Subject: Folding survey quadcopter for weed scouting

Hello,

We make housings, brackets and wiring for farm machinery, and are setting up a line for an aircraft under our own name. Crop advisers want to find weeds plant by plant before spraying. We need a folding survey quadcopter with a stabilised camera and equipment that fixes each picture's place on the ground. We plan 10,000 a year.

With the survey equipment aboard it should weigh no more than 8.5 kg and fly for 36 minutes. It must be able to lift 2.7 kg of payload in all, 0.93 kg of that on the camera mount. A single battery fault must leave enough power to land. It should survive a 3 g landing on both sides of its gear at full load.

Advisers work from a pick-up. Folded, it must fit a case 500 mm long, wide and high inside; items that come off may travel beside it. It works outdoors from -20 to +50 °C, to IP45.

These units are already chosen:
- Camera core, 46 x 39 x 51 mm, 12 W, with a 62 mm lens on an M35 x 0.75 mount. It must aim from straight down to the horizon and stay level through 35° of bank. On flat ground the lens must keep 45 mm clear however it is turned.
- Positioning module, 88 x 26 x 20 mm, 6 W, which must stay dry. Its two SMA satellite antennas need open sky and at least 650 mm between them.
- Sunlight sensor, 58 x 22 mm, facing up.

Between us and our regular suppliers we have machining, pressing and sheet work, forging, casting, plastics and rubber moulding, composites, tube work, extrusion, electronics assembly and finishing.

Please send us a layout and your reasoning.

Regards,
Product manager, field equipment

The designer's answer:

**What 36 minutes asks of the rotors**

With the survey equipment I estimate 7.4 kg, or 18 N a rotor in hover. The full 2.7 kg payload makes 9.0 kg. Ideal hover power falls as the propeller grows, so I take 533 mm propellers of 254 mm pitch. The aircraft then draws about 840 W, some 60 W of it for electronics. Two 274 Wh packs hold 548 Wh, and 36 minutes takes 840 × 0.6 = 504 Wh. Propellers of 400 mm would need a third more rotor power, about 1,100 W in all, and land after 27 minutes.

At 3,000 rpm and 85% efficiency each motor gives 195 × 0.85 / 314 = 0.53 N m, or 0.64 N m at 9 kg. The bought 6009 outrunner is rated at 0.7 N m and peaks at 1.4. One rotor can therefore reach 18 × 1.4 / 0.53 = 48 N, which is the arm's load case. All four together are held by the 60 A supply to about 2.3 times the 7.4 kg hover thrust, or 1.9 times the weight at 9 kg.

**Rotors under the arms**

The motors hang below the arms. Rotors on top would put their discs among the antennas. Below, they leave the pods' tops free for the link and satellite antennas. The motors stand about 895 mm apart on the diagonal, and front and rear tips pass 55 mm apart.

Lift pushes the bell's hub straight against the lower of two 688 bearings; at rest the rotor hangs from the bearings by its glued shaft and a circlip. Each blade turns on an 8 mm post and pulls an estimated 880 N at 5,000 rpm. A plate ties the posts' free ends together.

**Arms that fold but do not rattle**

A hinge with a latch pin is the simple choice. But 0.05 mm of play at 14 mm from the hinge becomes 1.1 mm at the rotor, 310 mm away. Instead a sleeve slides over a half-round tongue on the root and a matching cheek on the arm. A quarter turn on 6° ramps wedges them together. With friction of 0.2 the ramps would need 11° to slip, so they hold themselves at first. But the sleeve is nylon and creeps: its grip after long vibration in the heat is unproven, and it needs a catch against turning back, which isn't drawn yet.

The arm is a 22 x 1.2 mm carbon tube. At its fitting's mouth it sees 48 N × 254 mm = 12 N m, or 32 MPa. Root and arm end are die-cast A380, with the pin holes machined.

Front hinge pins lean 16°, which lifts the folded front pods about 75 mm, so front tubes pass over the rear hinges. Two friction bushes give 1 N m, against 0.4 kg × 9.81 × 0.25 m × sin 16° = 0.27 N m from the arm's weight.

**Two packs, one lever**

A single 548 Wh pack would need fewer connectors, but one fault would end the flight. Two packs slide in from behind, each with its own protection and 80 A fuse. Either can supply the 18 A of hover. One quarter-turn lever holds both, and a magnet and Hall switch bar takeoff while it is open.

**A level camera under the nose**

Under the belly the camera would take the room between the legs that the positioning box needs. Under the nose it also helps to balance the packs: 0.65 kg × 145 mm ahead against 2.7 kg × 45 mm behind.

Three direct-drive motors, each rated at 0.12 N m, turn it. Balanced to 1.5 mm, roll and pitch need 0.65 × 9.81 × 0.0015 = 0.01 N m, plus about as much to reach 90°/s in 0.05 s. Yaw, at an assumed 0.002 kg m², needs 0.06 N m. A bayonet ring releases the gimbal, and four rubber dampers separate its mount from the rotors' vibration.

**Antennas wide apart, module in a box**

Antennas on the arm ends would shift against the module whenever an arm is refolded. I clamp a box across the legs and plug two 12 mm carbon booms into it. They carry the antennas 752 mm apart, with tops 397 mm above ground. The booms must come out before the arms fold. The box has no vents: its die-cast front cover takes the module's 6 W through three ribs.

**Legs**

Half of 9 kg at 3 g is 132 N a leg. At the socket's mouth that gives 132 × 0.0995 = 13 N m, or 40 MPa in the 22 x 1 mm strut. A die-cast socket passes it through the hull's side into an aluminium nut plate.

**A hull for rain, heat and 10,000 a year**

A carbon laminate would be stiff but slow to lay up at this volume. The hull halves are moulded in glass-filled nylon and the covers in PC-ABS; antenna housings are unfilled ASA. Moulded walls are mostly 2 mm, with draft and small root radii. Castings carry most of the concentrated loads, and are machined only at fits, threads and holes.

Permanent seams are screwed over sealant; belly and top covers close on gaskets. Vents have water-repellent mesh. The 18 W vision computer sits on a finned heat sink with its own fan, estimated at 1.4 K/W, so it runs 25 K above the air.

**Leads through hinges**

Supply, signal and antenna leads run inside each arm. A braided sleeve covers them at the hinge, slack for folding lies in the tube, and slit rubber bungs close round the finished loom. Short ribbons join the boards. A slip ring passes the gimbal's yaw axis.

**Building and servicing it**

Motors and arms are built aside. Hinge roots and nut plates go into the lower hull, which the upper hull and spine close. Then come leg sockets, power board, tower, top and arms. The arms' leads are plugged in through the belly before its cover goes on, followed by legs, positioning box, gimbal, propellers, booms and packs. In service the belly cover gives access to the power board, once the positioning box and the gimbal's bracket are off. A propeller comes off with two screws.

**Check against the brief**

- Volume, 10,000 a year: moulding, die casting and bought units suit it. At 250 working days that is 40 aircraft a day, for which assembly time and stations have to be worked out.
- Mass under 8.5 kg: met, 7.4 kg estimated.
- 36 minutes: to be tested. On paper a hover of that length uses 92% of the energy, which leaves little for wind, cold or worn cells. If it falls short, the packs need larger cells, and their cases and bay more room.
- 2.7 kg payload: not shown yet. Hover takes an estimated 0.64 of the rated 0.7 N m, too close for an estimate. Torque and motor heat at +50 °C are to be measured; if they are too high, the motor must grow.
- 0.93 kg on the mount: to be tested, with bayonet ring and dampers; at 3 g, with the load centred 20 mm ahead, each front damper is pulled with about 10 N. If their rubber tears, a steel cord past each damper catches the load after about 5 mm. The whole 0.93 kg at 3 g pulls with 27 N, and one cord is rated at 400 N.
- One battery fault: met for hover current, about 24 A at 9 kg against one pack's 60 A; the changeover is to be tested.
- 3 g landing: met in the strut, at 40 MPa against roughly 300 for woven carbon. The socket's joint to the hull sees 132 × 0.127 = 17 N m and must still be calculated; the whole leg is to be drop-tested.
- 500 mm case: met at about 450 x 410 x 440 mm, with booms and propellers beside it.
- Camera aim: met, from straight down to 35° above the horizon, with ±45° of roll. Facing sideways, the pitch motor takes up the bank, so it turns 35° past both straight down and the horizon; 30° would fall 5° short. At its end stops the case stays about 4 mm and the lens about 10 mm from the lead behind them. The case comes closest on the way, about 22° above and below the horizon: its top edge sweeps at 51 mm from the pitch axis and the lead starts at 53 mm, which leaves about 2 mm.
- Lens clearance: met, 60 mm looking down and 50 mm at the worst angle.
- Antennas: met, 752 mm apart. The sunlight sensor rises only about 5° above their tops.
- Sunlight sensor: met, it faces up on top of the nose.
- Weeds plant by plant: not shown; a pixel's size on the ground follows from your camera's pixel pitch, the 27 mm lens and the flying height, which I need from you.
- Dry module: not met; the front cover stands 0.3 mm off the frame to clamp the legs, and rain can run down the sloping booms into their sockets. The gap needs a soft gasket, on a rim made wider where the legs cut into it, and boom sockets, rear seam and screws need seals; then a test.
- -20 to +50 °C: to be tested; the packs have heaters. How warm the cells get at +50 °C in their closed, foam-lined cases needs a calculation first.
- IP45: to be tested on the airframe. I do not claim it for the camera, whose case has meshed cooling slots, or for the rest of the survey equipment. Slots, seam and lens opening must close and a metal case carry off the camera's 12 W, which adds weight and has to be worked out for +50 °C; the rest needs sealed seams and cable entries.

The weak spots are my own trade-offs. Packing for the case means drawing two booms and undoing eight propeller screws. Thread lock would be spent at the first packing, and a propeller could come loose in flight. So each of these screws stands on a pair of wedge washers, which lock afresh each time it is tightened. How many packings the bell's cast threads outlast is to be tested. The gimbal's lead passes about 2 mm from the camera's swing, so it must be clipped to the roll arm; the model has no clip so far. The whip antenna's tip hangs about 20 mm above the ground, so it is hinged.

The seals, the closed camera case, the catch on the arms' sleeves and the clip for the gimbal's lead that I ask for above still have to be designed, and are not yet in the model that follows. They hold up its release.

design.py (build123d, millimetres) builds the pieces and their assembly, and ends with product, the parts list, where each made piece names the folder of its shop programs. Its other words: bodies: what moves as one, the first standing still; joins: how the copies of a body hold; joints: a tree, each at 0 in the pose drawn; stops: copies that meet at the end of a range; springs: their two ends; cables: drawn only; order: each copy with the way it comes from, and how far; show: about six seconds of the product at work; yearly: how many are made in a year; spec: the ratings, loads, sizes and flows of such a product; drives: what moves each axis; tools: tool points with their payload; balances: it walks, flies, swims or balances; tolerances: datums, sizes and fits that matter, by piece. Part 1 of 5:

FILE: design.py
"""Folding survey quadcopter with a gimballed weed-scouting camera and a georeferencing kit."""

from collections import defaultdict, namedtuple
from contextlib import contextmanager
from functools import cache
from math import acos, asin, cos, degrees, radians, sin, tan

from build123d import *


UP, DOWN, FORE, AFT, PORT, STARBOARD = (0, 0, 1), (0, 0, -1), (0, -1, 0), (0, 1, 0), (1, 0, 0), (-1, 0, 0)
OUT, IN = PORT, STARBOARD  # along an arm, in its own frame
CUT = Mode.SUBTRACT
SIDES = (1, -1)

# Walls and screw holes
WALL = 2
INSIDE_R, ROOT_R, TIE_R = WALL / 2, WALL / 4, 1.5  # inside corners of mouldings: between walls, at the roots of ribs, from boss to rib
SMALL_PILOT, SMALL_CLEAR, SMALL_HEAD, SMALL_BOSS = 1.75, 2.6, 4.7, 5  # tapping screw 2.2
LARGE_PILOT, LARGE_CLEAR, LARGE_HEAD, LARGE_BOSS = 2.3, 3.4, 6.2, 6  # tapping screw 2.9
M3, M3_CLOSE, M3_CLEAR, M4, M4_CLEAR = 3, 3.2, 3.4, 4, 4.5
GLUE_GAP = 0.2
TUBE_KEY = (3, 4)  # width and length of a key that enters the notch in a tube's end

# Fuselage; a plan lists the corners of the port half
HULL_Z, DECK_Z, TRAY_Z, TOP_Z, BELLY_Z = 274, 291, 383.4, 404, 252
HULL_X, NOSE_Y, NOSE_END_Y, BULKHEAD_Y, TAIL_Y, TRAY_END_Y = 63, -130, -62, -32, 119, 116
HULL_DEPTH, DECK_H, BAY_H, NOSE_H, TRAY_H = HULL_Z - BELLY_Z, DECK_Z - HULL_Z, TRAY_Z - DECK_Z, TOP_Z - DECK_Z, TOP_Z - TRAY_Z
TOWER_X, TOP_H, BELLY_T, CORNER_R, HATCH_R = 62.5, 5.5, 2.2, 11, 3
HULL_PLAN = [(35, NOSE_Y), (HULL_X, -98), (HULL_X, 96), (37, TAIL_Y)]
HULL_ROWS = {1: [(DECK_H, 1)], -1: [(12, 1), (HULL_DEPTH, 38)]}
HATCH_PLAN = [(28, -104), (44, -84), (44, 70), (45.5, 78), (45.5, 93), (22, 98), (14, 105)]
TOP_PLAN = [(35, NOSE_Y), (TOWER_X, -98), (TOWER_X, 104), (50, TRAY_END_Y)]
NOSE_PLAN = [(35, NOSE_Y), (TOWER_X - 0.3, -98), (TOWER_X + 0.7, BULKHEAD_Y)]
TOP_ROWS = [(2.5, 2), (TOP_H, 45)]
TRAY_ROWS = [(TRAY_H - 2, 1), (TRAY_H, 45)]
STUB_PLAN = [(-16, -19), (40, -15), (40, 15), (-16, 19)]
STUB_ROWS = [(12, 1), (15, 45)]
STUB_END, STUB_H, STUB_SEAT = 26, 15, 10
SADDLE, CREASE_R = (1.8, 47), 1.5  # rib under each hinge root, and the hull's creases inside
STUB_SCREWS = [(14, 13.3), (14, -13.3)]
HULL_SCREWS, HULL_SCREW_SEAT, HULL_SPIGOT = [(54, -80), (54, 70)], 4, 1.5
BELLY_SCREWS = [(42, -95), (50, -32), (50, 25), (50, 55), (51, 90), (30, 105)]
SPINE_SCREWS_Y, SPINE_SCREWS_Z, SPINE_W = (-10, 45, 100), (20, 72), 14
BULKHEAD_FOOT, FOOT_T = (18, -41), 3
NOSE_SCREWS = [(55, 9), (55, 66)]
TOP_SCREWS, TOP_SCREW_SEAT = [(37, -115), (54, -52), (54, 25), (54, 70), (49, 104)], 3
LOUVRES, LOUVRE_PITCH, LOUVRE_Y, BULKHEAD_DRAFT = 15, 5.5, -49, 0.02
DECK_GATE_Y, HULL_GATE_Y, GATE_RELIEF = -42, -113, (7, 0.6)  # a relief takes the neighbour's gate scar
GASKET_T, GASKET_SEAT, BELLY_GASKET, TOP_GASKET = 1, 0.75, (-2.5, -0.7), (0.1, 2.2)  # edges as insets of hatch and top
TAPE_T, TAPE_SEAT = 1.5, 1

# Sensors, lamps and fans
EYE_D, RANGER_D, RANGER_PITCH, PILOT_CAMERA_D, LAMP_D = 9, 10, 12, 14, 16
EYE_FLAT, LAMP_UNIT, PORT_HOLE = 0.8, (18, 8), (13, 7)
NOSE_EYE, PILOT_CAMERA_X, NOSE_RANGER_X, NOSE_SENSOR_Z = (50.5, -126), -10, 19.5, 97.5
NOSE_STUD = (43, -131, 36)
SIDE_EYE, SIDE_RANGER = (-88, 96), (-73, 84)
TRAY_EYE_Y, TAIL_EYE_X, TRAY_SENSOR_Z = 88, 34, -9.5
FLAT_EYE, FLAT_RANGER_Y, LAMP_SPOT = (38.5, 87), 97, (24, 74)
TOP_BEACON_Y, BUTTON_Y, BUTTON_D, PORT_SPOT, TOP_VENT = -12, 18, 12, (22, -50), (26, 44)
BELLY_VENT, PAYLOAD_SPOT, PAYLOAD_PORT = (26, 41), (35, -72), (8, 18)
KEEL_H, KEEL_EAR_X, KEEL_EARS_Y, GRILLE_PITCH, BELLY_DIMPLES = 0.7, 13.5, (-31.5, 13, 58), 4.6, [(50, -44), (50, 48), (50, 71)]
SERVICE_Y, SERVICE_HATCH, SERVICE_SCREWS, LEAK_PORT_D = 43, (12, 23, 1.4), [(0, 8.5), (0, -8.5)], 5
TRAY_PANEL, TRAY_PANEL_Y = (112, 10), 16
FAN, FAN_T, FAN_PITCH, BELLY_FAN_Y, TOP_FAN_Y, FAN_POST = 40, 10, 32, -74, -92, 6
FAN_FLANGE = 3
LAMP_BOARD, THIN_BOARD, BOARD_T = (12, 17), 1, 1.6

# Electronics
POWER_BOARD, POWER_BOARD_Y, POWER_BOARD_Z, POWER_HOLES = (86, 104), 17, 283, (38.5, 24)  # it hangs parts down, so that every socket faces the hatch
FLIGHT_BOARD, FLIGHT_BOARD_Y, FLIGHT_HOLES, FLIGHT_POST = (60, 44), -101, (26, 18), 5
SINK, SINK_Y, SINK_T, SINK_HOLES, FIN_H, FINS, FIN_PITCH = (78, 70), -60, 4, (28, 31), 9.5, 11, FAN_PITCH / 7
COMPUTER, COMPUTER_HOLES = (76, 52), (34, 22.5)
POWER_SOCKETS = {  # on the board; of a pair, one
    "battery": (33.5, -49), "front arm": (13, -49), "rear arm": (28, 49), "front drive": (18, -30), "rear drive": (29, 27),
    "flight": (0, -30), "vision": (-8, -20), "gimbal": (18, -20), "kit": (-25.5, -20), "fan": (0, -44), "lamps": (12, 46),
}
FLIGHT_SOCKETS = {
    "power": (-2, 17.5), "button": (16, 17.5), "fan": (-18, 17.5), "inertial": (-25.5, 6.5), "receiver": (-25.5, -7),
    "battery": (25.5, 7), "service": (25.5, -6.5), "lamps": (-14, -17.5), "vision": (14, -17.5),
}
DRIVE_SUPPLY, DRIVE_SIGNAL, PHASE_PITCH, PHASE_Y, LAMP_PADS = (22.8, 6.8), (6.2, -4.4), 12.4, 18.2, (3.2, -4.5)
LINK_CAPACITOR, LINK_CAPACITOR_SPOT = (10, 16), (14.6, 6.8, -22.5)
RECEIVER_Y, RECEIVER_HOLE_X, RECEIVER_POST, IMU_SPOT = -36, 28, 4, (-30, 14)

# Batteries
PACK_X, PACK_Y, PACK_Z, PACK_L, PACK_H, PACK_WALL = 39, 45.5, 337, 152, 88, 1.8
PACK_ROWS = [(26, 1), (31, 45)]
PACK_RIBS, RIDGE, RAIL_H = 13, 2, 1.6
CELLS, CELLS_Y, CELL_PAD, PLUG, PLUG_SCREW_Z, PLUG_POST = (54, 128, 78), 6, (48, 56, 2.5), (12, 34), 22, 4
SIDE_PAD, EDGE_PAD = (120, 70, 2.5), (36, 110, 3.5)  # foam all round; the pouches are stacked across the pack and may swell 6%
PACK_STOP_Z = 30
PLUG_BLADES = (-13, -5, -2, 1, 11)  # uneven, so that a pack goes in one way up only
LEVER_L, LEVER_W, LEVER_HUB, LEVER_T, LEVER_POST = 50, 13.4, 2.6, 4, 5.9
LEVER_STOP, LEVER_WELL, LEVER_MAGNET, LEVER_MAGNET_X = 4.4, 1.15, (5, 3), -10
LOCK_SENSOR, LOCK_SENSOR_SPOT, LOCK_LEAD = (3.6, 6, 2.4), (5, 116.75), (4, 106)  # along y it sees 8 mT locked and under 1 mT open
MANAGER, FUSE, FUSE_X, GAUGE = (48, 66, 12.5), (12.5, 10, 6.7), 12, (14, 44)

# Arms: root on the hull, heading, roll of the hinge, length to the rotor, rotor angle, hand (1 turns anticlockwise from above), roll of the pod
FRONT_ROOT, REAR_ROOT, FRONT_SWEEP, REAR_SWEEP, FRONT_L, REAR_L = (55, -112), (47, 104), 30, 35, 349, 329
HINGE_CANT = 16
REAR_POD_ROLL = 4
Arm = namedtuple("Arm", "root heading cant length rotor hand roll")
ARMS = {
    "front left": Arm(FRONT_ROOT, -FRONT_SWEEP, HINGE_CANT, FRONT_L, -25, -1, 0),
    "front right": Arm((-FRONT_ROOT[0], FRONT_ROOT[1]), 180 + FRONT_SWEEP, 180 - HINGE_CANT, FRONT_L, 66, 1, 0),
    "rear left": Arm(REAR_ROOT, REAR_SWEEP, 180, REAR_L, 9, 1, REAR_POD_ROLL),
    "rear right": Arm((-REAR_ROOT[0], REAR_ROOT[1]), 180 - REAR_SWEEP, 0, REAR_L, -33, -1, -REAR_POD_ROLL),
}
TUBE_D, TUBE_WALL, TUBE_START, TUBE_SHORT = 22, 1.2, 63, 6
PIN_X, PIN_Y, PIN_D, PIN_L, EAR_R, LUG_R, FORK_W, LUG_W, LUG_L = 39, 14, 4, 24, 5.5, 5, 14.2, 12.4, 15
PIN_SEAT_D, PIN_HEAD_Z = 3.98, PIN_L / 2 + 0.05
EAR_POCKET = (37.5, 4.5)
MOUTH_D = 2 * (PIN_Y - LUG_R) - 0.2  # level with the lug, round whose smooth nose the folded loom bends
FRONT_FOLD, REAR_FOLD, FORK_ANGLE = 125, 115, 130  # a front tube comes to rest on its battery, a rear one on the front arm
BUSH_D, BUSH_L, BUSH_FLANGE = 5.5, 5, 0.75
SPIGOT_D, SPIGOT_START, CLOCK_X = 22, -8, {"front": 12, "rear": 20}
ROOT_D, ROOT_FACE, TONGUE_END, TONGUE_TIP_D, ARM_END_D, ARM_END = 32, 44.5, 61, 30.4, 26, (45, 95)
RAMP_X, RAMP_D, RAMP_W, RAMP_L, RAMP_ANGLE = 78, 29.6, 18, 4.5, 6  # a quarter turn draws the sleeve 2.3 mm
SLEEVE, SLEEVE_D, SLEEVE_RIBS, SLEEVE_TURN, SLEEVE_SLIDE = (51, 90), 38.5, 30, -90, 15.8
TAKE_UP = 1.5  # how much further the sleeve can be drawn onto a small or worn tongue

LANES = {  # y and z in the loom, diameter, and y in a bung
    "plus": (-1.9, 0, 2.6, -2.9), "minus": (1.9, 0, 2.6, 2.9), "signal": (0, -2.6, 1.7, 0), "radio": (-1.2, 2.6, 1.2, -5.3), "receiver": (1.2, 2.6, 1.2, 5.3),
}
BUNG_FLANGE, BUNG_NOSE, BUNG_BACK, BUNG_SLIT, LOOM_D = 7, 6, 16, 0.5, 8

# Motor pods, in the motor's frame: z = 0 on the arm's axis, x outward
MOTOR_TILT = 4
DISH_D, DISH_TOP, BASE_Z = 66, -21, -30
POD_PLAN, POD_R, POD_TOP, POD_WALL, POD_LIP = [(1, -15), (32.3, -15), (32.3, 15), (1, 15)], 11, 18, 2.9, 3
COLLAR_D, COLLAR_L = 28.6, 42
COLLAR_SCREW_X, COLLAR_SEAT = 22, 15.6
POD_CORE, POD_CORE_D = (12, 0, 1.85), 18.8  # the cored hole that is bored out for the tube
LENS_X, LENS, LENS_WINDOW = 32.8, (17, 31), (14, 26)
MAST_ROWS = [(0, 1.7, 31.6, 28.6, 10.3), (10, 3.4, 31.4, 28, 10), (22, 7.2, 31.2, 26.6, 9), (45, 11.2, 30.8, 23.6, 7.5), (71, 14.4, 30.3, 20.6, 6)]
MAST_WALL, DIPOLE_X, DIPOLE_D = 1.4, 22.4, 6
NECK_H, DOME_X, DOME_D, DOME_TOP_D, DOME_H = 13, 22, 50, 42, 39
MOTOR_SCREWS, MOTOR_SCREW_SEAT = [(x, y) for x in (12, -12) for y in (25.8, -25.8)], -22
BASE_T, BASE_SKIRT, BASE_TUBE_D, LEAD_HOLE_Y = 4, -37, 22, 25
STATOR_D, STATOR_H, STATOR_Z, SLOTS, POLES, MAGNET_RING_D = 60, 9, -46, 24, 28, 65.3
SHAFT_D, BEARING_D, BEARING_SEAT_D, BEARING_W, BEARINGS_Z, SHAFT_TOP = 8, 16, 15.99, 5, (-38, -47), -30.5  # bearing 688
SHOULDER_D, SHAFT_PRESS_D, SHAFT_HEAD = 13.8, 8.02, (10, 1.2)
JOURNAL_D = 7.98  # ground to 8 f6: it slides into both bearings by hand, so that no press force crosses the balls
BELL_D, BELL_TOP, BELL_Z, HUB_Z, BELL_PILOT_D = 68, -37.5, -50.5, -51.5, 12
BELL_WINDOW_DRAFT = 7  # the cooling windows widen inward
DRIVE_D, DRIVE_W, DRIVE_SCREW_X, DRIVE_GAP = 57, 43, 24, 1

# Propellers, 533 x 254; a blade row is radius, chord, pitch angle, leading edge ahead and above, thickness
PIVOT_X, POST_D, EYE_OD, EYE_T, WASHER_T, HUB_W, HUB_T, PLATE_T, HUB_SCREW_X = 22, 8, 16, 6, 0.5, 20, 4, 2, 10
BLADE_Z = HUB_Z - HUB_T - WASHER_T - EYE_T / 2
SPRING_ROOM = 0.6
WEDGE_PAIR, HUB_SEAT = (3.4, 7, 1.8), 0.5  # washers under the hub's screws; the raised seat keeps the screws' tips off the motor base
POST_H = EYE_T + 2 * WASHER_T + SPRING_ROOM
POST_TIP_D, POST_TIP_H, POST_TIP_PLAY = 6, PLATE_T - 0.2, 0.03  # each post ends in a spigot that fits the plate
BLADE_ROWS = [
    (27, 11.4, 0, 5.7, 0, 5.7), (33, 17, 3, 8.5, 0.2, 5.7), (42, 25, 18, 11, 2.4, 5), (55, 42, 26, 16, 5.4, 4.4),
    (70, 50, 26, 19, 6.4, 4), (100, 47, 21, 18, 5.2, 3.6), (140, 41, 16, 15.5, 4.4, 3), (180, 34, 12.7, 12.5, 4, 2.5),
    (220, 27, 10.4, 9, 4, 2), (250, 20, 9.2, 5, 4, 1.6), (266.5, 11, 8.6, -1, 3.8, 1.3),
]
BLADE_EDGE, BLADE_CAMBER, BLADE_LEAD, BLADE_LAG, BLADE_STOWED = 0.8, 0.035, 115, 115, 88

# Legs, along the strut from the skid's axis
SKID_X, SKID_Z, LEG_SPLAY, SKID_D, SKID_L, CAP_D, CAP_L = 190, 13, 24.5, 20, 320, 26, 26
STRUT, SOCKET_MOUTH, SOCKET_D, SOCKET_THREAD_L, SOCKET_WEB, SOCKET_GUSSET_Y = (12, 272), 240, 32, 11, 34, 10
SOCKET_WEB_DRAFT = 3  # of the web's underside, which the die's parting follows
TEE_L, TEE_H = 42, 44
LEG_SCREWS, LEG_FLANGE, LEG_FLANGE_T, NUT_PLATE = [(y, z) for y in (23, -23) for z in (6, -6)], (58, 22), 6, (56, 20, 6)
FERRULE_D, FERRULE_H, FERRULE_L, LEG_COLLAR_D, LEG_COLLAR, WING_SPAN = 27.4, 6, 13, 35, (-9, 10), 52
THREAD_D, THREAD_PITCH = 30, 2

# Gimbal mount and gimbal
YAW_Y, PITCH_Y, GIMBAL_Z, CAMERA_SHIFT = -141, -161, 112, 6.5  # roll and pitch axes pass through the centres of mass that they carry
ROLL_RANGE, PITCH_RANGE, OVERRUN = [-45, 45], [-35, 125], 3  # the end stops lie this far past the ranges
DAMPERS, DAMPER_Z, DAMPER_H, DAMPER_D, PAD_D, PAD_T = [(64, -188), (53, -94)], 203, 14, 16, 15, 3
CORD_D, CORD_REACH, CORD_EYE = 1, 12, 6.5  # the bow leaves a damper 5 mm of stretch
BRACKET_NOSE, BRACKET_NODE, BRACKET_FOOT = (15, 280), (46, -163, 241), (50, -54)
CARRIER_Z, COUPLING_Z, YAW_MOTOR_Z = 226, 203, 194
COUPLING_D, COUPLING_BORE, PLATE_FLANGE_D, PLATE_NECK_D = 42, 28, 34, 29
COUPLING_H, COUPLING_DEPTH, PILOT_H, PLATE_PLAY = CARRIER_Z - COUPLING_Z, 14, 12, 0.2
COUPLING_KEY_D, COUPLING_KEY_Y = 4, -14  # runs the pilot's length, and takes the yaw motor's torque
BAYONET_D, BAYONET_Z, BAYONET_LUG, BAYONET_TURN = 38, (1, 5), (20, 74), 60  # three lugs: diameter, heights, angles
BAYONET_STEPS, GAP_W, CLAW = (0, 120, 240), 4, (14, 72)  # the ring's claws, each with a stop ahead of its lug
CLAW_FEET, CLAW_WINDOW_DRAFT = (2, 5), 3  # heights where a claw's flanks begin; core and cavity shut in the window under it
LATCH_W, LATCH_X, LATCH_TRAVEL, LATCH_EARS, LATCH_FLOOR, LATCH_SEAT = 8, 17, 2, (10, 15, 18), 18.5, 5.5
RING_D, RING, RING_RIBS = 44, (-7, 10), 40
GIMBAL_MOTOR_D, GIMBAL_MOTOR_H, GIMBAL_CASE_H, GIMBAL_BORE, GIMBAL_SCREW, YAW_LEAD_X = 36, 18, 11, 8, 6.4, 9.5
GIMBAL_SCREWS = [(x * GIMBAL_SCREW, y * GIMBAL_SCREW) for x in SIDES for y in SIDES]
HOLLOW_SHAFT, STOP_PIN_D, STOP_PIN_R = 9, 3, 14
ELBOW_T, ELBOW_R, ELBOW_W, ELBOW_DISC, ROLL_MOTOR_Y = 4, 20, 22, 38, -82
CAMERA_X, CAMERA_BOTTOM, CAMERA_LENS_D, CAMERA_LENS_L, LENS_MOUNT_D = 28, -12, 62, 40, 35
CAMERA_PLAN = [(30, CAMERA_BOTTOM), (30, 38), (19, 48)]
CORE_H, CAMERA_PORT_Z, CAMERA_SLOTS_Z = 51, 25, (33, 36.5, 40)
CAMERA_ROWS, CAMERA_SCREWS = [(CAMERA_X - 4, 1), (CAMERA_X, 45)], [(24.5, -3.5), (24.5, 32)]
YAW_ARM = (ROLL_MOTOR_Y - YAW_Y, YAW_MOTOR_Z - GIMBAL_MOTOR_H - ELBOW_T - GIMBAL_Z)
ROLL_ARM = (CAMERA_X + GIMBAL_MOTOR_H - CAMERA_SHIFT, ROLL_MOTOR_Y - GIMBAL_MOTOR_H - ELBOW_T - PITCH_Y)
ROLL_BOX_PLAN, ROLL_BOX_L, ROLL_BOX_SCREWS = [(35, -19), (35, 39), (22, 52)], 27, [(27.5, -11.5), (27, 35)]
ROLL_BOX_ROWS, CONTROLLER_HOLE_X, CONTROLLER_Y = [(ROLL_BOX_L - 3, 1), (ROLL_BOX_L, 45)], 24, -13
CONTROLLER_Z, ROLL_BOX_INLET, ROLL_BOX_OUTLET = 14, (-19, 39), (-17, 2)

# Survey kit
KIT_Z, KIT, KIT_FRONT, KIT_REAR = 197, (180, 34), 18, 16
KIT_CLAMP_SCREWS, KIT_REAR_SCREWS, KIT_SEAT, KIT_MODULE_X = [(82, 9.5), (82, -9.5)], [(82, 9.5), (56.5, -9.5)], 4, 40
KIT_MODULE_Y, HEAT_RIB, HEAT_RIBS_Z, CORE_DRAFT, CAST_PILOT = -9, (66, WALL), (-8, 0, 8), 3, (1.9, 6)  # in the die-cast front cover
BOOM_Y, BOOM_START, BOOM_RISE, BOOM_L, BOOM_D, BOOM_CLAMP = 24, (72, 190), 27, 298, 12, 10
BOOM_SEAT, JACK_D, JACK_L, JACK_NECK, INSERT, THUMB_TURNS = 2.6, 7.5, 14, 5, (5.6, 6), 3
BOOM_OUT = 450  # the booms are drawn out and taken this far away before the arms fold
HEAD_SPOT, HEAD, HEAD_SOCKET, HEAD_SEAT, HEAD_SCREWS = (376, 335), (68, 48, 27), 32, 3, [(24, -11.5), (-25.5, -16.5)]
HELIX_D, HELIX_H, SMA_D, SMA_PITCH, SMA_L = 24, 60, 6.35, 0.7, 11  # SMA bulkhead thread, 1/4-36
WHIP_X, WHIP_KNEE, WHIP_L, WHIP_DROOP = -46, 35, 183, 42
BRIDGE_Y, BRIDGE_W, BRIDGE_T, BRIDGE_TOP, BRIDGE_SLOPE, BRIDGE_FOOT, BRIDGE_ANGLE, BRIDGE_R = -82, 24, 1.5, 64, 12, 11, 55, 2
BRIDGE_SCREW_X, SUN_SCREW_X = 50, 22


# ---------------------------------------------------------------- Features


def on(at, way=UP):
    """The plane at a point, facing a way."""
    across = Vector(AFT) if abs(Vector(way).X) > 1e-6 and abs(Vector(way).Y) < 1e-6 else Vector(PORT)
    return Plane(at, across, way)


def both(points):
    """Points and their mirror images across the middle plane, in order round an outline."""
    return [*points, *[(-p[0], *p[1:]) for p in reversed(points)]]


def level(points, z):
    return [(x, y, z) for x, y in points]


def upright(points, y):
    return [(x, y, z) for x, z in points]


def corners(x, y, at=(0, 0)):
    return [(at[0] + i * x, at[1] + j * y) for i, j in ((1, -1), (1, 1), (-1, 1), (-1, -1))]


def drawn_in(points, inset):
    spots = [Vector(*p) for p in points]
    normals = [Vector(UP).cross(b - a).normalized() for a, b in zip(spots, spots[1:] + spots[:1])]
    return [p + (m + n) * (inset / (1 + m.dot(n))) for p, m, n in zip(spots, normals[-1:] + normals, normals)]


def outline(points, r=0, inset=0):
    """Sketch of an anticlockwise polygon with round corners, drawn in by inset."""
    with BuildSketch() as sketch:
        Polygon(*drawn_in(points, inset), align=None)
        if r > inset and r:
            fillet(sketch.vertices(), r - inset)
    return sketch.sketch


def band(points, r, insets, play=0):
    """Sketch of the strip between two insets of an outline."""
    return outline(points, r, insets[0] - play) - outline(points, r, insets[1] + play)


def tub(points, r, rows, wall=0, at=Plane.XY, way=1, blend=0):
    """A rounded outline that rises through rows of (height, draft). With a wall: the room inside it. blend rounds the top edge of each row."""
    z, inset = 0, wall
    with BuildPart() as body:
        for (height, draft), (_, after) in zip(rows, [*rows[1:], (0, 90)]):
            top = height - wall * (tan(radians(after - draft) / 2) * cos(radians(draft)) + sin(radians(draft)))
            layer = extrude(Pos(0, 0, z) * outline(points, r, inset), top - z, UP, mode=Mode.PRIVATE).solid()
            add(layer.draft(layer.faces().sort_by(Axis.Z)[1:-1], Plane.XY.offset(z), draft) if draft else layer)
            z, inset = top, inset + (top - z) * tan(radians(draft))
        if blend:
            fillet([edge for ring in body.edges().filter_by(Plane.XY).group_by(Axis.Z)[1:] for edge in ring], blend)
    return at * (body.part if way > 0 else body.part.mirror(Plane.XY))


def peg(at, d, h, way=UP, draft=0):
    """A cylinder from a point along a way; draft narrows it, a negative one widens it."""
    tip = d / 2 - h * tan(radians(draft))
    plane = Plane(at, z_dir=way)
    return Solid.make_cone(d / 2, tip, h, plane) if draft else Solid.make_cylinder(d / 2, h, plane)


def block(at, w, l, h, way=UP, r=0, draft=0, blend=0):
    """A block from the middle of its base along a way; draft as for a peg."""
    if draft >= 0:
        return tub(corners(w / 2, l / 2), r, [(h, draft)], at=on(at, way), blend=blend)
    more = h * tan(radians(-draft))
    return tub(corners(w / 2 + more, l / 2 + more), r and r + more, [(h, -draft)], at=on(at, way).offset(h), way=-1)


def boss(spots, d, h, way=UP, draft=1):
    add([peg(at, d, h, way, draft) for at in spots])


def hole(spots, d, h, way=DOWN, draft=0):
    add([peg(at, d, h, way, draft) for at in spots], mode=CUT)


def pilot(spots, d, h, way=DOWN):
    """Cored holes for tapping screws."""
    hole(spots, d + 0.08, h, way, 0.55)


def pad(spots, w, l, h, way=UP, r=0, draft=0):
    add([block(at, w, l, h, way, r, draft) for at in spots])


def pocket(spots, w, l, h, way=DOWN, r=0, draft=0, blend=0):
    add([block(at, w, l, h, way, r, draft, blend) for at in spots], mode=CUT)


def spun(profile, at=Plane.XY, mode=Mode.ADD):
    """Revolves a profile of (diameter, height) about the plane's normal."""
    with BuildPart() as body:
        with BuildSketch(Plane.XZ):
            Polygon(*[(d / 2, z) for d, z in profile], align=None)
        revolve(axis=Axis.Z)
    add(at * body.part, mode=mode)


def strut(a, b, w, h):
    """A six-sided strut that runs fore or aft from a to b, widest at its parting line."""
    section = [(w / 2, 0), (0.36 * w, h / 2), (-0.36 * w, h / 2), (-w / 2, 0), (-0.36 * w, -h / 2), (0.36 * w, -h / 2)]
    run = Vector(b) - Vector(a)
    extrude(on(a, FORE) * outline(section), run.length, run.normalized())


def within(room, solids):
    """Adds bosses and ribs as far as they lie in a room."""
    add([s for solid in solids for s in (solid & room).solids()])


def tied_boss(at, d, rib, h, way, toward):
    """A screw boss blended into a rib that reaches toward a wall; both widen along the way."""
    with BuildSketch() as section:
        Circle(d / 2)
        Rectangle(1.5 * d, rib, align=(Align.MIN, Align.CENTER))
        fillet(section.vertices().group_by(Axis.X)[-2], TIE_R)
    post = extrude(section.sketch, h, UP, mode=Mode.PRIVATE).solid()
    return Plane(at, toward, way) * post.draft(post.faces().sort_by(Axis.Z)[1:-1], Plane.XY, -0.6)


def ranger_eyes(at, along):
    return [Vector(at) + Vector(along) * side * RANGER_PITCH / 2 for side in SIDES]


def eye_barrel(h, play=0):
    """A vision camera's barrel; its flat sets the picture's roll."""
    return peg((0, 0, 0), EYE_D + play, h) - block((EYE_D / 2 - EYE_FLAT + play / 4, 0, h / 2), EYE_D, 2 * h, EYE_D, PORT)


def eye_holes(spots, h, way=DOWN):
    add([on(at, way) * eye_barrel(h, GLUE_GAP) for at in spots], mode=CUT)


def sector(inner, outer, start, end, low, high):
    """A piece of a ring about z, between two diameters, two angles and two heights."""
    section = Plane.XZ * outline(corners((outer - inner) / 4, (high - low) / 2, ((outer + inner) / 4, (high + low) / 2)))
    return Rot(Z=start) * Solid.revolve(section.face(), end - start, Axis.Z)


def spot(frame, *point):
    return tuple((frame * Pos(*point)).position)


def heading(frame, way):
    return tuple((frame * Pos(way)).position - frame.position)


def stub_frames():
    return {name: Pos(*arm.root) * Rot(Z=arm.heading) for name, arm in ARMS.items()}


def leg_frame(side):
    return Rot(Z=90 - 90 * side) * Pos(SKID_X, 0, SKID_Z) * Rot(Y=-LEG_SPLAY)


def boom_frame(side):
    """At the boom's inner end, z along it."""
    return Pos(0, BOOM_Y) * Rot(Z=90 - 90 * side) * Pos(BOOM_START[0], 0, BOOM_START[1]) * Rot(Y=90 - BOOM_RISE)


# ---------------------------------------------------------------- Fuselage


@cache
def stub_body(way, wall=0, blend=0):
    with BuildPart() as stub:
        add(tub(STUB_PLAN, 5, STUB_ROWS, wall, way=way, blend=blend))
        split(bisect_by=on((STUB_END - 1.2 * wall, 0, 0), (1, 0, way * tan(radians(1)))), keep=Keep.BOTTOM)
    return stub.part


def hull_body(way, wall=0):
    """Half of the hull above (1) or below (-1) the arms' plane, with its four stubs."""
    stub = stub_body(way, wall)
    with BuildPart() as body:
        add(tub(both(HULL_PLAN), CORNER_R, HULL_ROWS[way], wall, way=way))
        add([frame * stub for frame in stub_frames().values()])
    return body.part


def rib_roots(room):
    """The edges where the last rib meets the walls of a room that is open at z = 0."""
    return [edge for edge in room.edges(Select.NEW) if abs(edge.center().Z) > 0.01]


def hull_room(way):
    """The inside of a hull half, which leaves a saddle for each hinge root."""
    saddle = block((SPIGOT_START + 3, 0, 0), *SADDLE, HULL_DEPTH, (0, 0, way), draft=-0.7)
    with BuildPart() as stub:
        add(stub_body(way, WALL, CREASE_R))
        fillet(stub.faces().sort_by(Axis.X)[-1].edges().sort_by(Axis((0, 0, 0), (0, 0, way)))[1:], INSIDE_R)
        add(saddle, mode=CUT)
        fillet(rib_roots(stub), ROOT_R)
    with BuildPart() as room:
        add(tub(both(HULL_PLAN), CORNER_R, HULL_ROWS[way], WALL, way=way, blend=CREASE_R))
        add([frame * saddle for frame in stub_frames().values()], mode=CUT)
        middle = room.solids().sort_by(SortBy.VOLUME)[-1]
        add(middle.fillet(ROOT_R, [edge for edge in rib_roots(room) if edge in middle.edges()]), mode=Mode.REPLACE)
        add([frame * stub.part for frame in stub_frames().values()])
    return room.part


def stub_screws(z):
    return [spot(frame, x, y, z) for frame in stub_frames().values() for x, y in STUB_SCREWS]


def clock_screws(z):
    return [spot(frame, CLOCK_X[name.split()[0]], 0, z) for name, frame in stub_frames().items()]


def hull_shell(way, inside):
    """What both halves share: the shell, saddles and seats for the hinge roots, ribs and holes for the leg sockets."""
    pull = (0, 0, way)
    ribs = [block(at, 14, 1.6, HULL_DEPTH, pull, draft=-0.7) for at in level(corners(HULL_X - 7, NUT_PLATE[0] / 2 + 2), 0)]
    gussets = [block(at, 14, 1.4, HULL_DEPTH, pull, draft=-0.7) for y in (-15, 0, 15) for at in both([(HULL_X - 7, y, way * (NUT_PLATE[1] / 2 + 0.3))])]
    with BuildPart() as shell:
        add(hull_body(way))
        add(hull_room(way), mode=CUT)
        within(hull_body(way, WALL / 2), [*ribs, *[peg(at, 6.6, STUB_H, pull, -0.7) for at in stub_screws(0)]])
        fillet(shell.edges(Select.NEW), ROOT_R)
    add(shell.part)
    within(hull_body(way, WALL / 2), [*gussets, *inside])
    add([frame * peg((SPIGOT_START - 1, 0, 0), SPIGOT_D + 0.1, STUB_END + 12, OUT) for frame in stub_frames().values()], mode=CUT)
    for side in SIDES:
        hole([(side * (HULL_X - 4), y, z) for y, z in LEG_SCREWS if z * way > 0], M4_CLEAR, 5, (side, 0, 0))


def make_lower_hull():
    floor = WALL - HULL_DEPTH
    with BuildPart() as hull:
        hull_shell(-1, [
            *[peg(at, LARGE_BOSS, HULL_DEPTH, DOWN, -0.6) for at in level(both(HULL_SCREWS), 0)],
            *[peg(at, 8, 5, DOWN, -1) for at in clock_screws(-10)],
            *[peg(at, SMALL_BOSS, 8.5, DOWN, -1) for at in level(both(BELLY_SCREWS), floor + 6.5)],
            *[peg(at, LARGE_BOSS, 7, DOWN, -1) for at in level(both([BRACKET_FOOT]), floor + 5.5)],
        ])
        extrude(Pos(0, 0, -HULL_DEPTH) * outline(both(HATCH_PLAN), HATCH_R), WALL + 0.2, mode=CUT)
        hole(stub_screws(0), SMALL_CLEAR, STUB_H)
        hole(stub_screws(-STUB_SEAT), SMALL_HEAD, 6)
        hole(clock_screws(0), M3_CLEAR, STUB_H + 1)
        boss(level(both(HULL_SCREWS), 0), LARGE_BOSS - 0.4, HULL_SPIGOT, UP, 10)  # spigots set the halves to each other
        pilot(level(both(HULL_SCREWS), HULL_SPIGOT), LARGE_PILOT, 14)
        pilot(level(both(BELLY_SCREWS), -HULL_DEPTH), SMALL_PILOT, 7, UP)
        pilot(level(both([BRACKET_FOOT]), -HULL_DEPTH), LARGE_PILOT, 9, UP)
    return hull.part


def battery_rails(z, way):
    pad([(x + side * (RIDGE + 1.3), 38, z) for x in (PACK_X, -PACK_X) for side in SIDES], 2, 132, RAIL_H, way, 0.9, 3)


def make_upper_hull():
    nose_z = BRACKET_NOSE[1] - HULL_Z
    posts, seat = corners(*FLIGHT_HOLES, (0, FLIGHT_BOARD_Y)), POWER_BOARD_Z - HULL_Z
    hangers = level(corners(*POWER_HOLES, (0, POWER_BOARD_Y)), seat)
    with BuildPart() as hull:
        hull_shell(1, [
            *[peg(at, 9.4, DECK_H, UP, -1) for at in level(both(HULL_SCREWS), 0)],
            *[peg(at, LARGE_BOSS, 8, UP, -1) for at in level(both([BULKHEAD_FOOT]), DECK_H - 8)],
            *[block(at, 5.6, 10, DECK_H, UP, 1, -0.6) for at in both([(BRACKET_NOSE[0], NOSE_Y + 5, nose_z - 3)])],
        ])
        battery_rails(DECK_H, UP)
        boss(hangers, SMALL_BOSS, DECK_H - WALL / 2 - seat, UP, -0.6)  # the power board hangs over the hatch
        pilot(hangers, SMALL_PILOT, 6, UP)
        boss(level([*posts, (0, DECK_GATE_Y)], DECK_H), SMALL_BOSS + 0.2, FLIGHT_POST)
        pocket([(0, -62, DECK_H)], 44, 22, WALL, r=4)  # cable and air ways
        pocket(both([(39, -54, DECK_H)]), 26, 36, WALL, r=4)
        pilot(level(posts, DECK_H + FLIGHT_POST), SMALL_PILOT, 5.8)
        pilot(stub_screws(0), SMALL_PILOT, 12, UP)
        hole(level(both(HULL_SCREWS), 0), LARGE_CLEAR, DECK_H, UP)
        hole(level(both(HULL_SCREWS), 0), LARGE_BOSS - 0.1, HULL_SPIGOT + 0.2, UP, 10)
        hole(level(both(HULL_SCREWS), HULL_SCREW_SEAT), LARGE_HEAD, DECK_H, UP, -1)
        pilot(level(both([BULKHEAD_FOOT]), DECK_H), LARGE_PILOT, 9)
        hole([(0, y, DECK_H) for y in SPINE_SCREWS_Y], LARGE_CLEAR, WALL)
        pilot(both([(BRACKET_NOSE[0], NOSE_Y, nose_z)]), LARGE_PILOT, 8.5, AFT)
    return hull.part


def flat_sensor_holes(z, h):
    """Seats for the two lamps, two cameras and the ranger that belly and top each have."""
    hole(level(both([LAMP_SPOT]), z), LAMP_D + GLUE_GAP, h)
    eye_holes(level(both([FLAT_EYE]), z), h)
    hole(ranger_eyes((0, FLAT_RANGER_Y, z), PORT), RANGER_D + GLUE_GAP, h)


def fan_grille(y, z, h):
    for k, length in enumerate((35, 33, 29, 20)):
        pocket(set(both([(k * GRILLE_PITCH, y, z)])), 2.6, length, h, r=1.2)


def fan_screws(y):
    return corners(FAN_PITCH / 2, FAN_PITCH / 2, (0, y))[::2]


def fan_duct(y, z, way):
    """A collar from grille to fan, so that the air cannot circle back, with two screw posts."""
    spun([(FAN - 1.7, 0), (FAN + 1.4, 0), (FAN + 1.2, FAN_POST), (FAN - 1.5, FAN_POST)], on((0, y, z), way))
    boss(level(fan_screws(y), z), LARGE_BOSS + 0.2, FAN_POST, way)
    pilot(level(fan_screws(y), z + FAN_POST * way[2]), LARGE_PILOT, 7.1, -Vector(way))


def service_screws(z):
    return [(x, SERVICE_Y + y, z) for x, y in SERVICE_SCREWS]


def make_service_hatch():
    """Shuts the leak test port; z = 0 on the keel."""
    w, l, t = SERVICE_HATCH
    with BuildPart() as hatch:
        pad([(0, 0, 0)], w, l, t, DOWN, 3, 10)
        pad([(0, 0, 0)], w + 3, 10, t - 0.4, DOWN, 1.5, 2)
        boss([(0, 0, 0)], LEAK_PORT_D - 0.1, 1.5, UP, 3)
        hole(level(SERVICE_SCREWS, 0), SMALL_CLEAR, t)
    return hatch.part


def make_belly_cover():
    lamps, keel = [*both([LAMP_SPOT]), (0, LAMP_SPOT[1])], -BELLY_T - KEEL_H
    with BuildPart() as cover:
        extrude(outline(both(HULL_PLAN), CORNER_R, 8.4), -BELLY_T)
        chamfer(cover.edges().group_by(Axis.Z)[0], 1)
        boss(level(lamps, -BELLY_T), LAMP_D + 5.5, 1.2, DOWN, 30)
        boss(level(both([FLAT_EYE]), -BELLY_T), EYE_D + 5, 1.2, DOWN, 30)
        pad([(0, FLAT_RANGER_Y, -BELLY_T)], 28, 16, 1.2, DOWN, 7.5, 30)
        pad(level(both([BELLY_VENT]), -BELLY_T), 29, 26, 1.6, DOWN, 5, 35)  # exhaust hoods
        pad(level(both([PAYLOAD_SPOT]), -BELLY_T), PAYLOAD_PORT[0] + 6, PAYLOAD_PORT[1] + 7, 1, DOWN, 6, 20)  # a rim round each payload plug
        pocket(level(both([PAYLOAD_SPOT]), -BELLY_T), PAYLOAD_PORT[0] + 2, PAYLOAD_PORT[1] + 3, 2, r=4)
        with BuildSketch(Plane.XY.offset(-BELLY_T)):  # keel strip with three pairs of ears, and a rib on each side
            with Locations((0, 9)):
                RectangleRounded(21, 102, 2)
            with Locations(*[(0, y) for y in KEEL_EARS_Y]):
                RectangleRounded(2 * KEEL_EAR_X + 7, 7, 2.5)
        extrude(amount=-KEEL_H)
        pad(both([(20, -30, -BELLY_T)]), 2, 112, 1, DOWN, 0.9, 10)
        pocket(both([(14.5, -9, -BELLY_T)]), 3, 32, 0.7, UP, 1.2)
        pocket(both([(14.5, 22, -BELLY_T)]), 3, 8, 0.7, UP, 1.2)
        for k in range(-3, 4):  # the grille's slots run on aft as grooves
            length = 35 if abs(k) == 3 else 29
            pocket([(k * GRILLE_PITCH, BELLY_FAN_Y + length / 2, -BELLY_T)], 2.6, length, 0.7, UP, 1.2)
        hole(both([(KEEL_EAR_X, y, keel) for y in KEEL_EARS_Y]), 1.6, 1, UP)
        pocket(level(both(BELLY_DIMPLES), -BELLY_T), 1.8, 2.2, 1, UP)
        boss(service_screws(0), SMALL_BOSS, 4)
        pilot(service_screws(keel), SMALL_PILOT, 5.8, UP)
        hole([(0, SERVICE_Y, 0)], LEAK_PORT_D, 4)  # takes the leak tester's probe
        pocket(level(both([BELLY_VENT]), 0), 22, 7, 5, r=1.5)
        fan_grille(BELLY_FAN_Y, 0, 4)
        fan_duct(BELLY_FAN_Y, 0, UP)
        flat_sensor_holes(0, 5)
        hole([(0, LAMP_SPOT[1], 0)], LAMP_D + GLUE_GAP, 5)
        pocket(level(both([PAYLOAD_SPOT]), 0), PAYLOAD_PORT[0] + GLUE_GAP, PAYLOAD_PORT[1] + GLUE_GAP, 4, r=3)
        hole(level(both(BELLY_SCREWS), 0), SMALL_CLEAR + 0.2, 4)
        hole(level(both(BELLY_SCREWS), 0.8 - BELLY_T), SMALL_HEAD, 2)
        hole(level(both([BRACKET_FOOT]), 0), LARGE_CLEAR, 4)
        hole([(0, HULL_GATE_Y, 0)], *GATE_RELIEF)
        extrude(band(both(HATCH_PLAN), HATCH_R, BELLY_GASKET, 0.5), GASKET_SEAT, DOWN, mode=CUT)
    return cover.part


def make_belly_gasket():
    with BuildPart() as gasket:
        extrude(band(both(HATCH_PLAN), HATCH_R, BELLY_GASKET), GASKET_T, UP)
    return gasket.part


def nose_body(wall=0):
    with BuildPart() as body:
        extrude(outline(both(NOSE_PLAN), CORNER_R, wall), NOSE_H)
        split(bisect_by=on((0, NOSE_END_Y, 0), FORE))
    return body.part


def make_nose_cover():
    eyes = both([(*NOSE_EYE, NOSE_SENSOR_Z)])
    camera, ranger = (PILOT_CAMERA_X, NOSE_Y, NOSE_SENSOR_Z), (NOSE_RANGER_X, NOSE_Y, NOSE_SENSOR_Z)
    screws = upright(both(NOSE_SCREWS), NOSE_END_Y)
    with BuildPart() as cover:
        add(nose_body())
        boss(eyes, 17.5, 26, AFT, -2)
        boss(both([NOSE_STUD]), 7, 16, AFT, -5)  # studs for an upper gimbal bracket
        boss([camera], 30, 6, FORE, 15)
        fillet(cover.edges(Select.LAST).filter_by(Plane.XZ).sort_by(SortBy.LENGTH)[-1], ROOT_R)
        pad([ranger], 16, 29, 4, FORE, 7.8, 12)
        for side in SIDES:
            boss([(side * (TOWER_X - 1), *SIDE_EYE)], 15, 3.5, (side, 0, 0), 20)
            pad([(side * (TOWER_X - 1), *SIDE_RANGER)], 15, 28, 2.4, (side, 0, 0), 7, 15)
        add(nose_body(WALL), mode=CUT)
        within(nose_body(WALL / 2), [
            *[tied_boss(at, SMALL_BOSS, 1, 50, FORE, (at[0], 0, 0)) for at in screws],
            *[block((x, y + 4, NOSE_H - 3), 5.2, 10, 18, FORE, draft=-0.6) for x, y in both(TOP_SCREWS[:1])],
        ])
        fillet(cover.edges(Select.NEW), ROOT_R)
        hole([Vector(at) + (0, WALL, 0) for at in eyes], 13.6, 27, AFT, -1)
        eye_holes(eyes, 4, AFT)
        hole(both([NOSE_STUD]), 3.4, 9, AFT, 1)
        hole([Vector(camera) + (0, WALL, 0)], 25, 6, FORE, 12)
        fillet(cover.edges(Select.LAST).filter_by(Plane.XZ).sort_by(Axis.Y)[0], INSIDE_R)
        hole([Vector(camera) + (0, WALL, 0)], PILOT_CAMERA_D + GLUE_GAP, 9, FORE)
        hole([Vector(camera) - (0, 6, 0)], 21, 0.8, AFT, 60)
        hole(ranger_eyes(Vector(ranger) + (0, WALL, 0), UP), RANGER_D + GLUE_GAP, 7, FORE, -0.6)
        for side in SIDES:
            eye_holes([(side * (TOWER_X - 3), *SIDE_EYE)], 7, (side, 0, 0))
            hole(ranger_eyes((side * (TOWER_X - 3), *SIDE_RANGER), UP), RANGER_D + GLUE_GAP, 7, (side, 0, 0))
        split(bisect_by=Plane.XY.offset(TAPE_SEAT))  # room for the foam tape
        pocket(both([(TOWER_X, NOSE_END_Y, 0)]), 5, 2 * TAPE_SEAT, NOSE_H, UP)
        pilot(screws, SMALL_PILOT, 9, FORE)
        pilot(level(both(TOP_SCREWS[:1]), NOSE_H), SMALL_PILOT, 6.7)
    return cover.part


def bulkhead_x(y):
    return TOWER_X - 0.5 + (BULKHEAD_Y - y) * BULKHEAD_DRAFT


def bulkhead_body(wall=0):
    with BuildPart() as body:
        extrude(outline(both([(bulkhead_x(y), y) for y in (NOSE_END_Y - 10, BULKHEAD_Y)]), 3, wall), BAY_H)
        split(bisect_by=on((0, NOSE_END_Y, 0), AFT))
    return body.part


def make_bulkhead():
    """The wall ahead of the batteries, with a louvred air inlet on each side."""
    depth, middle, face = BULKHEAD_Y - NOSE_END_Y, PACK_Z - DECK_Z, BULKHEAD_Y - WALL
    posts, plug_posts = corners(*SINK_HOLES, (0, middle)), corners(PACK_X, PLUG_SCREW_Z, (0, middle))
    with BuildPart() as wall:
        add(bulkhead_body())
        add(bulkhead_body(WALL), mode=CUT)
        boss(upright(both(NOSE_SCREWS), face), 8.6, depth - WALL, FORE, 0.7)
        boss(upright(posts, face), LARGE_BOSS + 0.2, face - SINK_Y, FORE, 0.6)
        boss(upright(plug_posts, face), SMALL_BOSS + 0.2, PLUG_POST, FORE)
        pad(upright(corners(PACK_X, PACK_STOP_Z, (0, middle)), BULKHEAD_Y), 16, 2, PACK_Y - PACK_L / 2 - BULKHEAD_Y, AFT, draft=3)  # stop the packs short of their plugs
        pad([(x, face, FOOT_T / 2) for x, _ in both([BULKHEAD_FOOT])], 12, FOOT_T, 12, FORE, draft=0.55)
        for side in SIDES:
            slots = [(side * (TOWER_X - 2.7), LOUVRE_Y, BAY_H / 2 + (k - LOUVRES // 2) * LOUVRE_PITCH) for k in range(LOUVRES)]
            pocket(slots, 19, 3, 5, (side, 0, 0), 1)
        pocket(both([(PACK_X, BULKHEAD_Y, middle)]), PLUG[0] + 1, PLUG[1] + 1, WALL, FORE, 1)
        hole(upright(both(NOSE_SCREWS), BULKHEAD_Y), 5.4, depth - WALL, FORE, 0.7)
        hole(upright(both(NOSE_SCREWS), BULKHEAD_Y), SMALL_CLEAR, depth, FORE)
        pilot(upright(posts, SINK_Y), LARGE_PILOT, 12, AFT)
        pilot(upright(plug_posts, face - PLUG_POST), SMALL_PILOT, 5.1, AFT)
        hole([(0, BULKHEAD_Y, z) for z in SPINE_SCREWS_Z], LARGE_CLEAR, WALL, FORE)
        hole(level(both([BULKHEAD_FOOT]), FOOT_T), LARGE_CLEAR, FOOT_T)
        hole([(0, BULKHEAD_Y, BAY_H / 2)], *GATE_RELIEF, FORE)
    return wall.part


def make_spine():
    """The ribbed web between the batteries that carries the top tray and the lever."""
    length, middle, pivot = TAIL_Y - BULKHEAD_Y, (TAIL_Y + BULKHEAD_Y) / 2, PACK_Z - DECK_Z
    bosses = [([(0, y, 0) for y in SPINE_SCREWS_Y], UP), ([(0, y, BAY_H) for y in SPINE_SCREWS_Y], DOWN), ([(0, BULKHEAD_Y, z) for z in SPINE_SCREWS_Z], AFT)]
    with BuildPart() as spine:
        pad([(0, middle, 0)], SPINE_W, length, BAY_H)
        for side in SIDES:
            pocket([(side * SPINE_W / 2, middle + k * 49.5, BAY_H / 2) for k in (-1, 0, 1)], 47.7, BAY_H - 4.4, (SPINE_W - WALL) / 2, (-side, 0, 0), 3, 1, INSIDE_R)
        pocket([(-SPINE_W, middle + k * 46, BAY_H / 2) for k in (-1, 0, 1)], 26, 52, 2 * SPINE_W, PORT, 8)
        for spots, way in bosses:
            boss(spots, LARGE_BOSS + 0.4, 11, way, 0)
            fillet(spine.edges(Select.NEW), ROOT_R)
            pilot(spots, LARGE_PILOT, 9, way)
        boss([(0, TAIL_Y - 9, pivot)], LEVER_POST, 9 + LEVER_HUB + LEVER_T + 0.5, AFT, 0)
        hole([(*LOCK_LEAD, BAY_H)], 2.2, 4)
        pad([(0, TAIL_Y, pivot + 6.15)], LEVER_STOP, 3.2, LEVER_HUB - 0.3, AFT)  # the lever's stop
        pilot([(0, TAIL_Y + LEVER_HUB + LEVER_T + 0.5, pivot)], LARGE_PILOT, 13, FORE)
    return spine.part


def tray_body(wall=0):
    with BuildPart() as body:
        add(tub(both(TOP_PLAN), CORNER_R, TRAY_ROWS, wall, way=-1))
        split(bisect_by=on((0, NOSE_END_Y, 0), AFT))
    return body.part

def make_top_tray():
    floor, z = WALL - TRAY_H, TRAY_SENSOR_Z
    posts = both([(RECEIVER_HOLE_X, RECEIVER_Y)])
    with BuildPart() as tray:
        add(tray_body())
        boss(both([(TAIL_EYE_X, TRAY_END_Y - 1, z)]), 15, 3.5, AFT, 20)
        pad([(0, TRAY_END_Y - 1, z)], 28, 15, 2.4, AFT, 7, 15)
        for side in SIDES:
            boss([(side * (TOWER_X - 1), TRAY_EYE_Y, z)], 15, 2.5, (side, 0, 0), 20)
            pocket([(side * TOWER_X, TRAY_PANEL_Y, z)], *TRAY_PANEL, 0.7, (-side, 0, 0), 2, 20)
        add(tray_body(WALL), mode=CUT)
        battery_rails(-TRAY_H, DOWN)
        boss(level(both(TOP_SCREWS[1:]), floor), SMALL_BOSS + 0.5, -floor, UP, 0.7)
        boss(level(posts, floor), SMALL_BOSS + 0.2, RECEIVER_POST)
        pilot(level(both(TOP_SCREWS[1:]), 0), SMALL_PILOT, 9)
        pilot(level(posts, floor + RECEIVER_POST), SMALL_PILOT, 5.1)
        hole([(0, y, floor) for y in SPINE_SCREWS_Y], LARGE_CLEAR, WALL)
        hole([(*LOCK_LEAD, floor)], 1.6, WALL)
        hole([(0, BULKHEAD_Y - WALL / 2, -TRAY_H)], *GATE_RELIEF, UP)
        eye_holes(both([(TAIL_EYE_X, TRAY_END_Y - 3, z)]), 7, AFT)
        hole(ranger_eyes((0, TRAY_END_Y - 3, z), PORT), RANGER_D + GLUE_GAP, 7, AFT)
        for side in SIDES:
            eye_holes([(side * (TOWER_X - 3), TRAY_EYE_Y, z)], 7, (side, 0, 0))
    return tray.part


def top_body(wall=0):
    return tub(both(TOP_PLAN), CORNER_R, TOP_ROWS, wall)


def make_top_cover():
    ceiling, feet = TOP_H - WALL, both([(BRIDGE_SCREW_X, BRIDGE_Y)])
    with BuildPart() as cover:
        add(top_body())
        add(top_body(WALL), mode=CUT)
        extrude(band(both(TOP_PLAN), CORNER_R, (WALL - 0.3, WALL + 0.8)), 2.8, UP)
        split(bisect_by=Plane.XY.offset(TAPE_SEAT))  # the screw bosses land, and leave the gasket this room
        within(top_body(WALL / 2), [peg(at, 7, TOP_H, UP, -1) for at in level(both(TOP_SCREWS), 0)])
        boss(level(feet, ceiling), SMALL_BOSS + 0.2, FAN_POST, DOWN)
        fan_duct(TOP_FAN_Y, ceiling, DOWN)
        fan_grille(TOP_FAN_Y, TOP_H, WALL)
        pocket(both([(TOP_VENT[0], TOP_VENT[1] + k * 5, TOP_H) for k in (-1, 0, 1)]), 24, 2.4, WALL, r=1)
        pocket(level(both([PORT_SPOT]), TOP_H), *PORT_HOLE, WALL, r=2.5)
        flat_sensor_holes(TOP_H, WALL)
        hole([(0, TOP_BEACON_Y, TOP_H)], LAMP_D + GLUE_GAP, WALL)
        hole([(0, BUTTON_Y, TOP_H)], BUTTON_D + GLUE_GAP, WALL)
        hole(level(both(TOP_SCREWS), TOP_H), SMALL_CLEAR + 0.2, TOP_H)
        hole(level(both(TOP_SCREWS), TOP_SCREW_SEAT), SMALL_HEAD, 3, UP)
        pilot(level(feet, TOP_H), SMALL_PILOT, 6)
    return cover.part


def make_top_gasket():
    """Self-adhesive closed-cell foam on the cover's rim, squeezed by a third onto the whole wall of tray and nose."""
    with BuildPart() as gasket:
        extrude(band(both(TOP_PLAN), CORNER_R, TOP_GASKET), TAPE_T, UP)
    return gasket.part


def make_port_plug():
    with BuildPart() as plug:
        pad([(0, 0, 0)], 18, 12, 1.4, UP, 4, 20)
        pad([(0, 0, 0)], 13.5, 7.5, WALL - 0.2, DOWN, 2.5)
        pad([(0, 0, 0)], 13.9, 7.9, 0.6, DOWN, 2.7)  # sealing land
    return plug.part


def make_lamp_lens():
    with BuildPart() as lens:
        spun([(0, 4.8), (7, 4.6), (13, 4), (LAMP_D - 0.1, 3.2), (LAMP_D, 0), (21, 0), (21, -1.6), (13.4, -1.6), (12.6, 2), (0, 2.6)])
    return lens.part


def make_heat_sink():
    """A fan on the fins' tips draws from the louvres and drives the air up and down between them: 1.4 K/W."""
    with BuildPart() as sink:
        with BuildSketch() as section:
            Rectangle(SINK[0], SINK_T, align=(Align.CENTER, Align.MAX))
            with GridLocations(FIN_PITCH, 0, FINS, 1):
                Rectangle(1.2, FIN_H, align=(Align.CENTER, Align.MIN))
            fillet(section.vertices(), 0.4)
        extrude(amount=SINK[1] / 2, both=True)
        hole(upright(corners(*SINK_HOLES), 0), LARGE_CLEAR, SINK_T, FORE)
        hole(upright([*corners(*COMPUTER_HOLES), *fan_screws(0)], 1), M3, SINK_T + 1, FORE)
    return sink.part


def nut_plate_section():
    lean = NUT_PLATE[1] / 2 * tan(radians(1))
    return [(0, 0), (-lean, NUT_PLATE[1] / 2), (-NUT_PLATE[2], NUT_PLATE[1] / 2), (-NUT_PLATE[2], -NUT_PLATE[1] / 2), (-lean, -NUT_PLATE[1] / 2)]


def make_nut_plate():
    """Backs a leg socket across the hull's seam."""
    with BuildPart() as plate:
        extrude(Plane.XZ * outline(nut_plate_section()), NUT_PLATE[0] / 2, both=True)
        hole([(1, y, z) for y, z in LEG_SCREWS], M4, 8, STARBOARD)
    return plate.part


def pack_body(wall=0, blend=0):
    return tub(corners(PACK_L / 2, PACK_H / 2), 8, PACK_ROWS, wall, Plane.YZ, blend=blend)


def make_battery_shell():
    """Half of a pack's case; the second half is the same piece turned over."""
    side, rim = PACK_ROWS[-1][0], PACK_H / 2
    with BuildPart() as shell:
        add(pack_body())
        pad([(0, 0, 0)], PACK_L - 24, PACK_H + 2 * RIDGE, RIDGE, PORT, 2)  # runs between the rails
        add(pack_body(PACK_WALL, INSIDE_R), mode=CUT)
        pad([(side, 15 - PACK_L / 2, (k - PACK_RIBS // 2) * LOUVRE_PITCH) for k in range(PACK_RIBS)], 17, 2.6, 0.7, PORT, 1, 15)
        pocket([(side, 12, 0)], 108, 68, 0.4, STARBOARD, 4, 30)
        pocket([(0, -PACK_L / 2, 0)], PLUG[0] + GLUE_GAP, PLUG[1] + GLUE_GAP, 3, AFT, 1)
        pocket([(0, PACK_L / 2, 0)], GAUGE[0] + GLUE_GAP, GAUGE[1] + GLUE_GAP, 3, FORE, 3)
        pad([(0, 0, rim)], 110, 1.2, 1, STARBOARD)  # tongue of the welded seam
        pocket([(0, 0, -rim)], 110.3, 1.4, 1.1, PORT)
    return shell.part


def make_battery_lever():
    """Lies across both packs; a quarter turn frees them. z is its pivot, y is up."""
    with BuildPart() as lever:
        boss([(0, 0, 0)], LEVER_W, LEVER_HUB, UP, 0)
        with BuildSketch():  # the quarter notch for the stop
            with Locations((LEVER_STOP / 2, -LEVER_STOP / 2)):
                Rectangle(12, 12, align=(Align.MAX, Align.MIN))
            Circle(4.25, mode=CUT)
        extrude(amount=LEVER_HUB, mode=CUT)
        pad([(0, 0, LEVER_HUB)], LEVER_L, LEVER_W + 0.4, LEVER_T, UP, 6, 3)
        pad(both([(15.5, 0, LEVER_HUB + LEVER_T)]), 16, 3.4, 7, UP, 1.5, 3)
        hole([(0, 0, 0)], LEVER_POST + 0.25, 8, UP)
        hole([(0, 0, LEVER_HUB + LEVER_T)], 10.4, LEVER_WELL)
        hole([(LEVER_MAGNET_X, 0, LEVER_HUB)], LEVER_MAGNET[0] + GLUE_GAP, LEVER_MAGNET[1], UP)
    return lever.part


def bare_board(size, holes, d, thickness=BOARD_T):
    with BuildPart() as board:
        pad([(0, 0, 0)], *size, thickness, r=3)
        if holes:
            hole(level(holes, 0), d, thickness, UP)
    return board.part


def make_power_board():
    return bare_board(POWER_BOARD, corners(*POWER_HOLES), 2.7)


def make_flight_board():
    return bare_board(FLIGHT_BOARD, corners(*FLIGHT_HOLES), 2.7)


def make_lamp_board():
    return bare_board(LAMP_BOARD, [], 0, THIN_BOARD)


def make_drive_board():
    with BuildPart() as board:
        with BuildSketch():
            Circle(DRIVE_D / 2)
            Rectangle(DRIVE_D, DRIVE_W, mode=Mode.INTERSECT)
        extrude(amount=BOARD_T)
        hole(both([(DRIVE_SCREW_X, 0, 0)]), 3.2, BOARD_T, UP)
    return board.part


# ---------------------------------------------------------------- Arms, motors and propellers

ALONG_ARM = Plane.YZ
FORK = Pos(PIN_X, PIN_Y) * Rot(Z=FORK_ANGLE - 90)  # x leaves the fork's floor, which the folded arm does not reach


def clock_holes():
    """Mouth and direction of the tapped holes that set a hinge root's roll; each arm uses one of the four."""
    holes = []
    for name, arm in ARMS.items():
        frame = Pos(CLOCK_X[name.split()[0]], 0) * Rot(X=-arm.cant)
        holes.append((spot(frame, 0, 0, -SPIGOT_D / 2), heading(frame, UP)))
    return holes
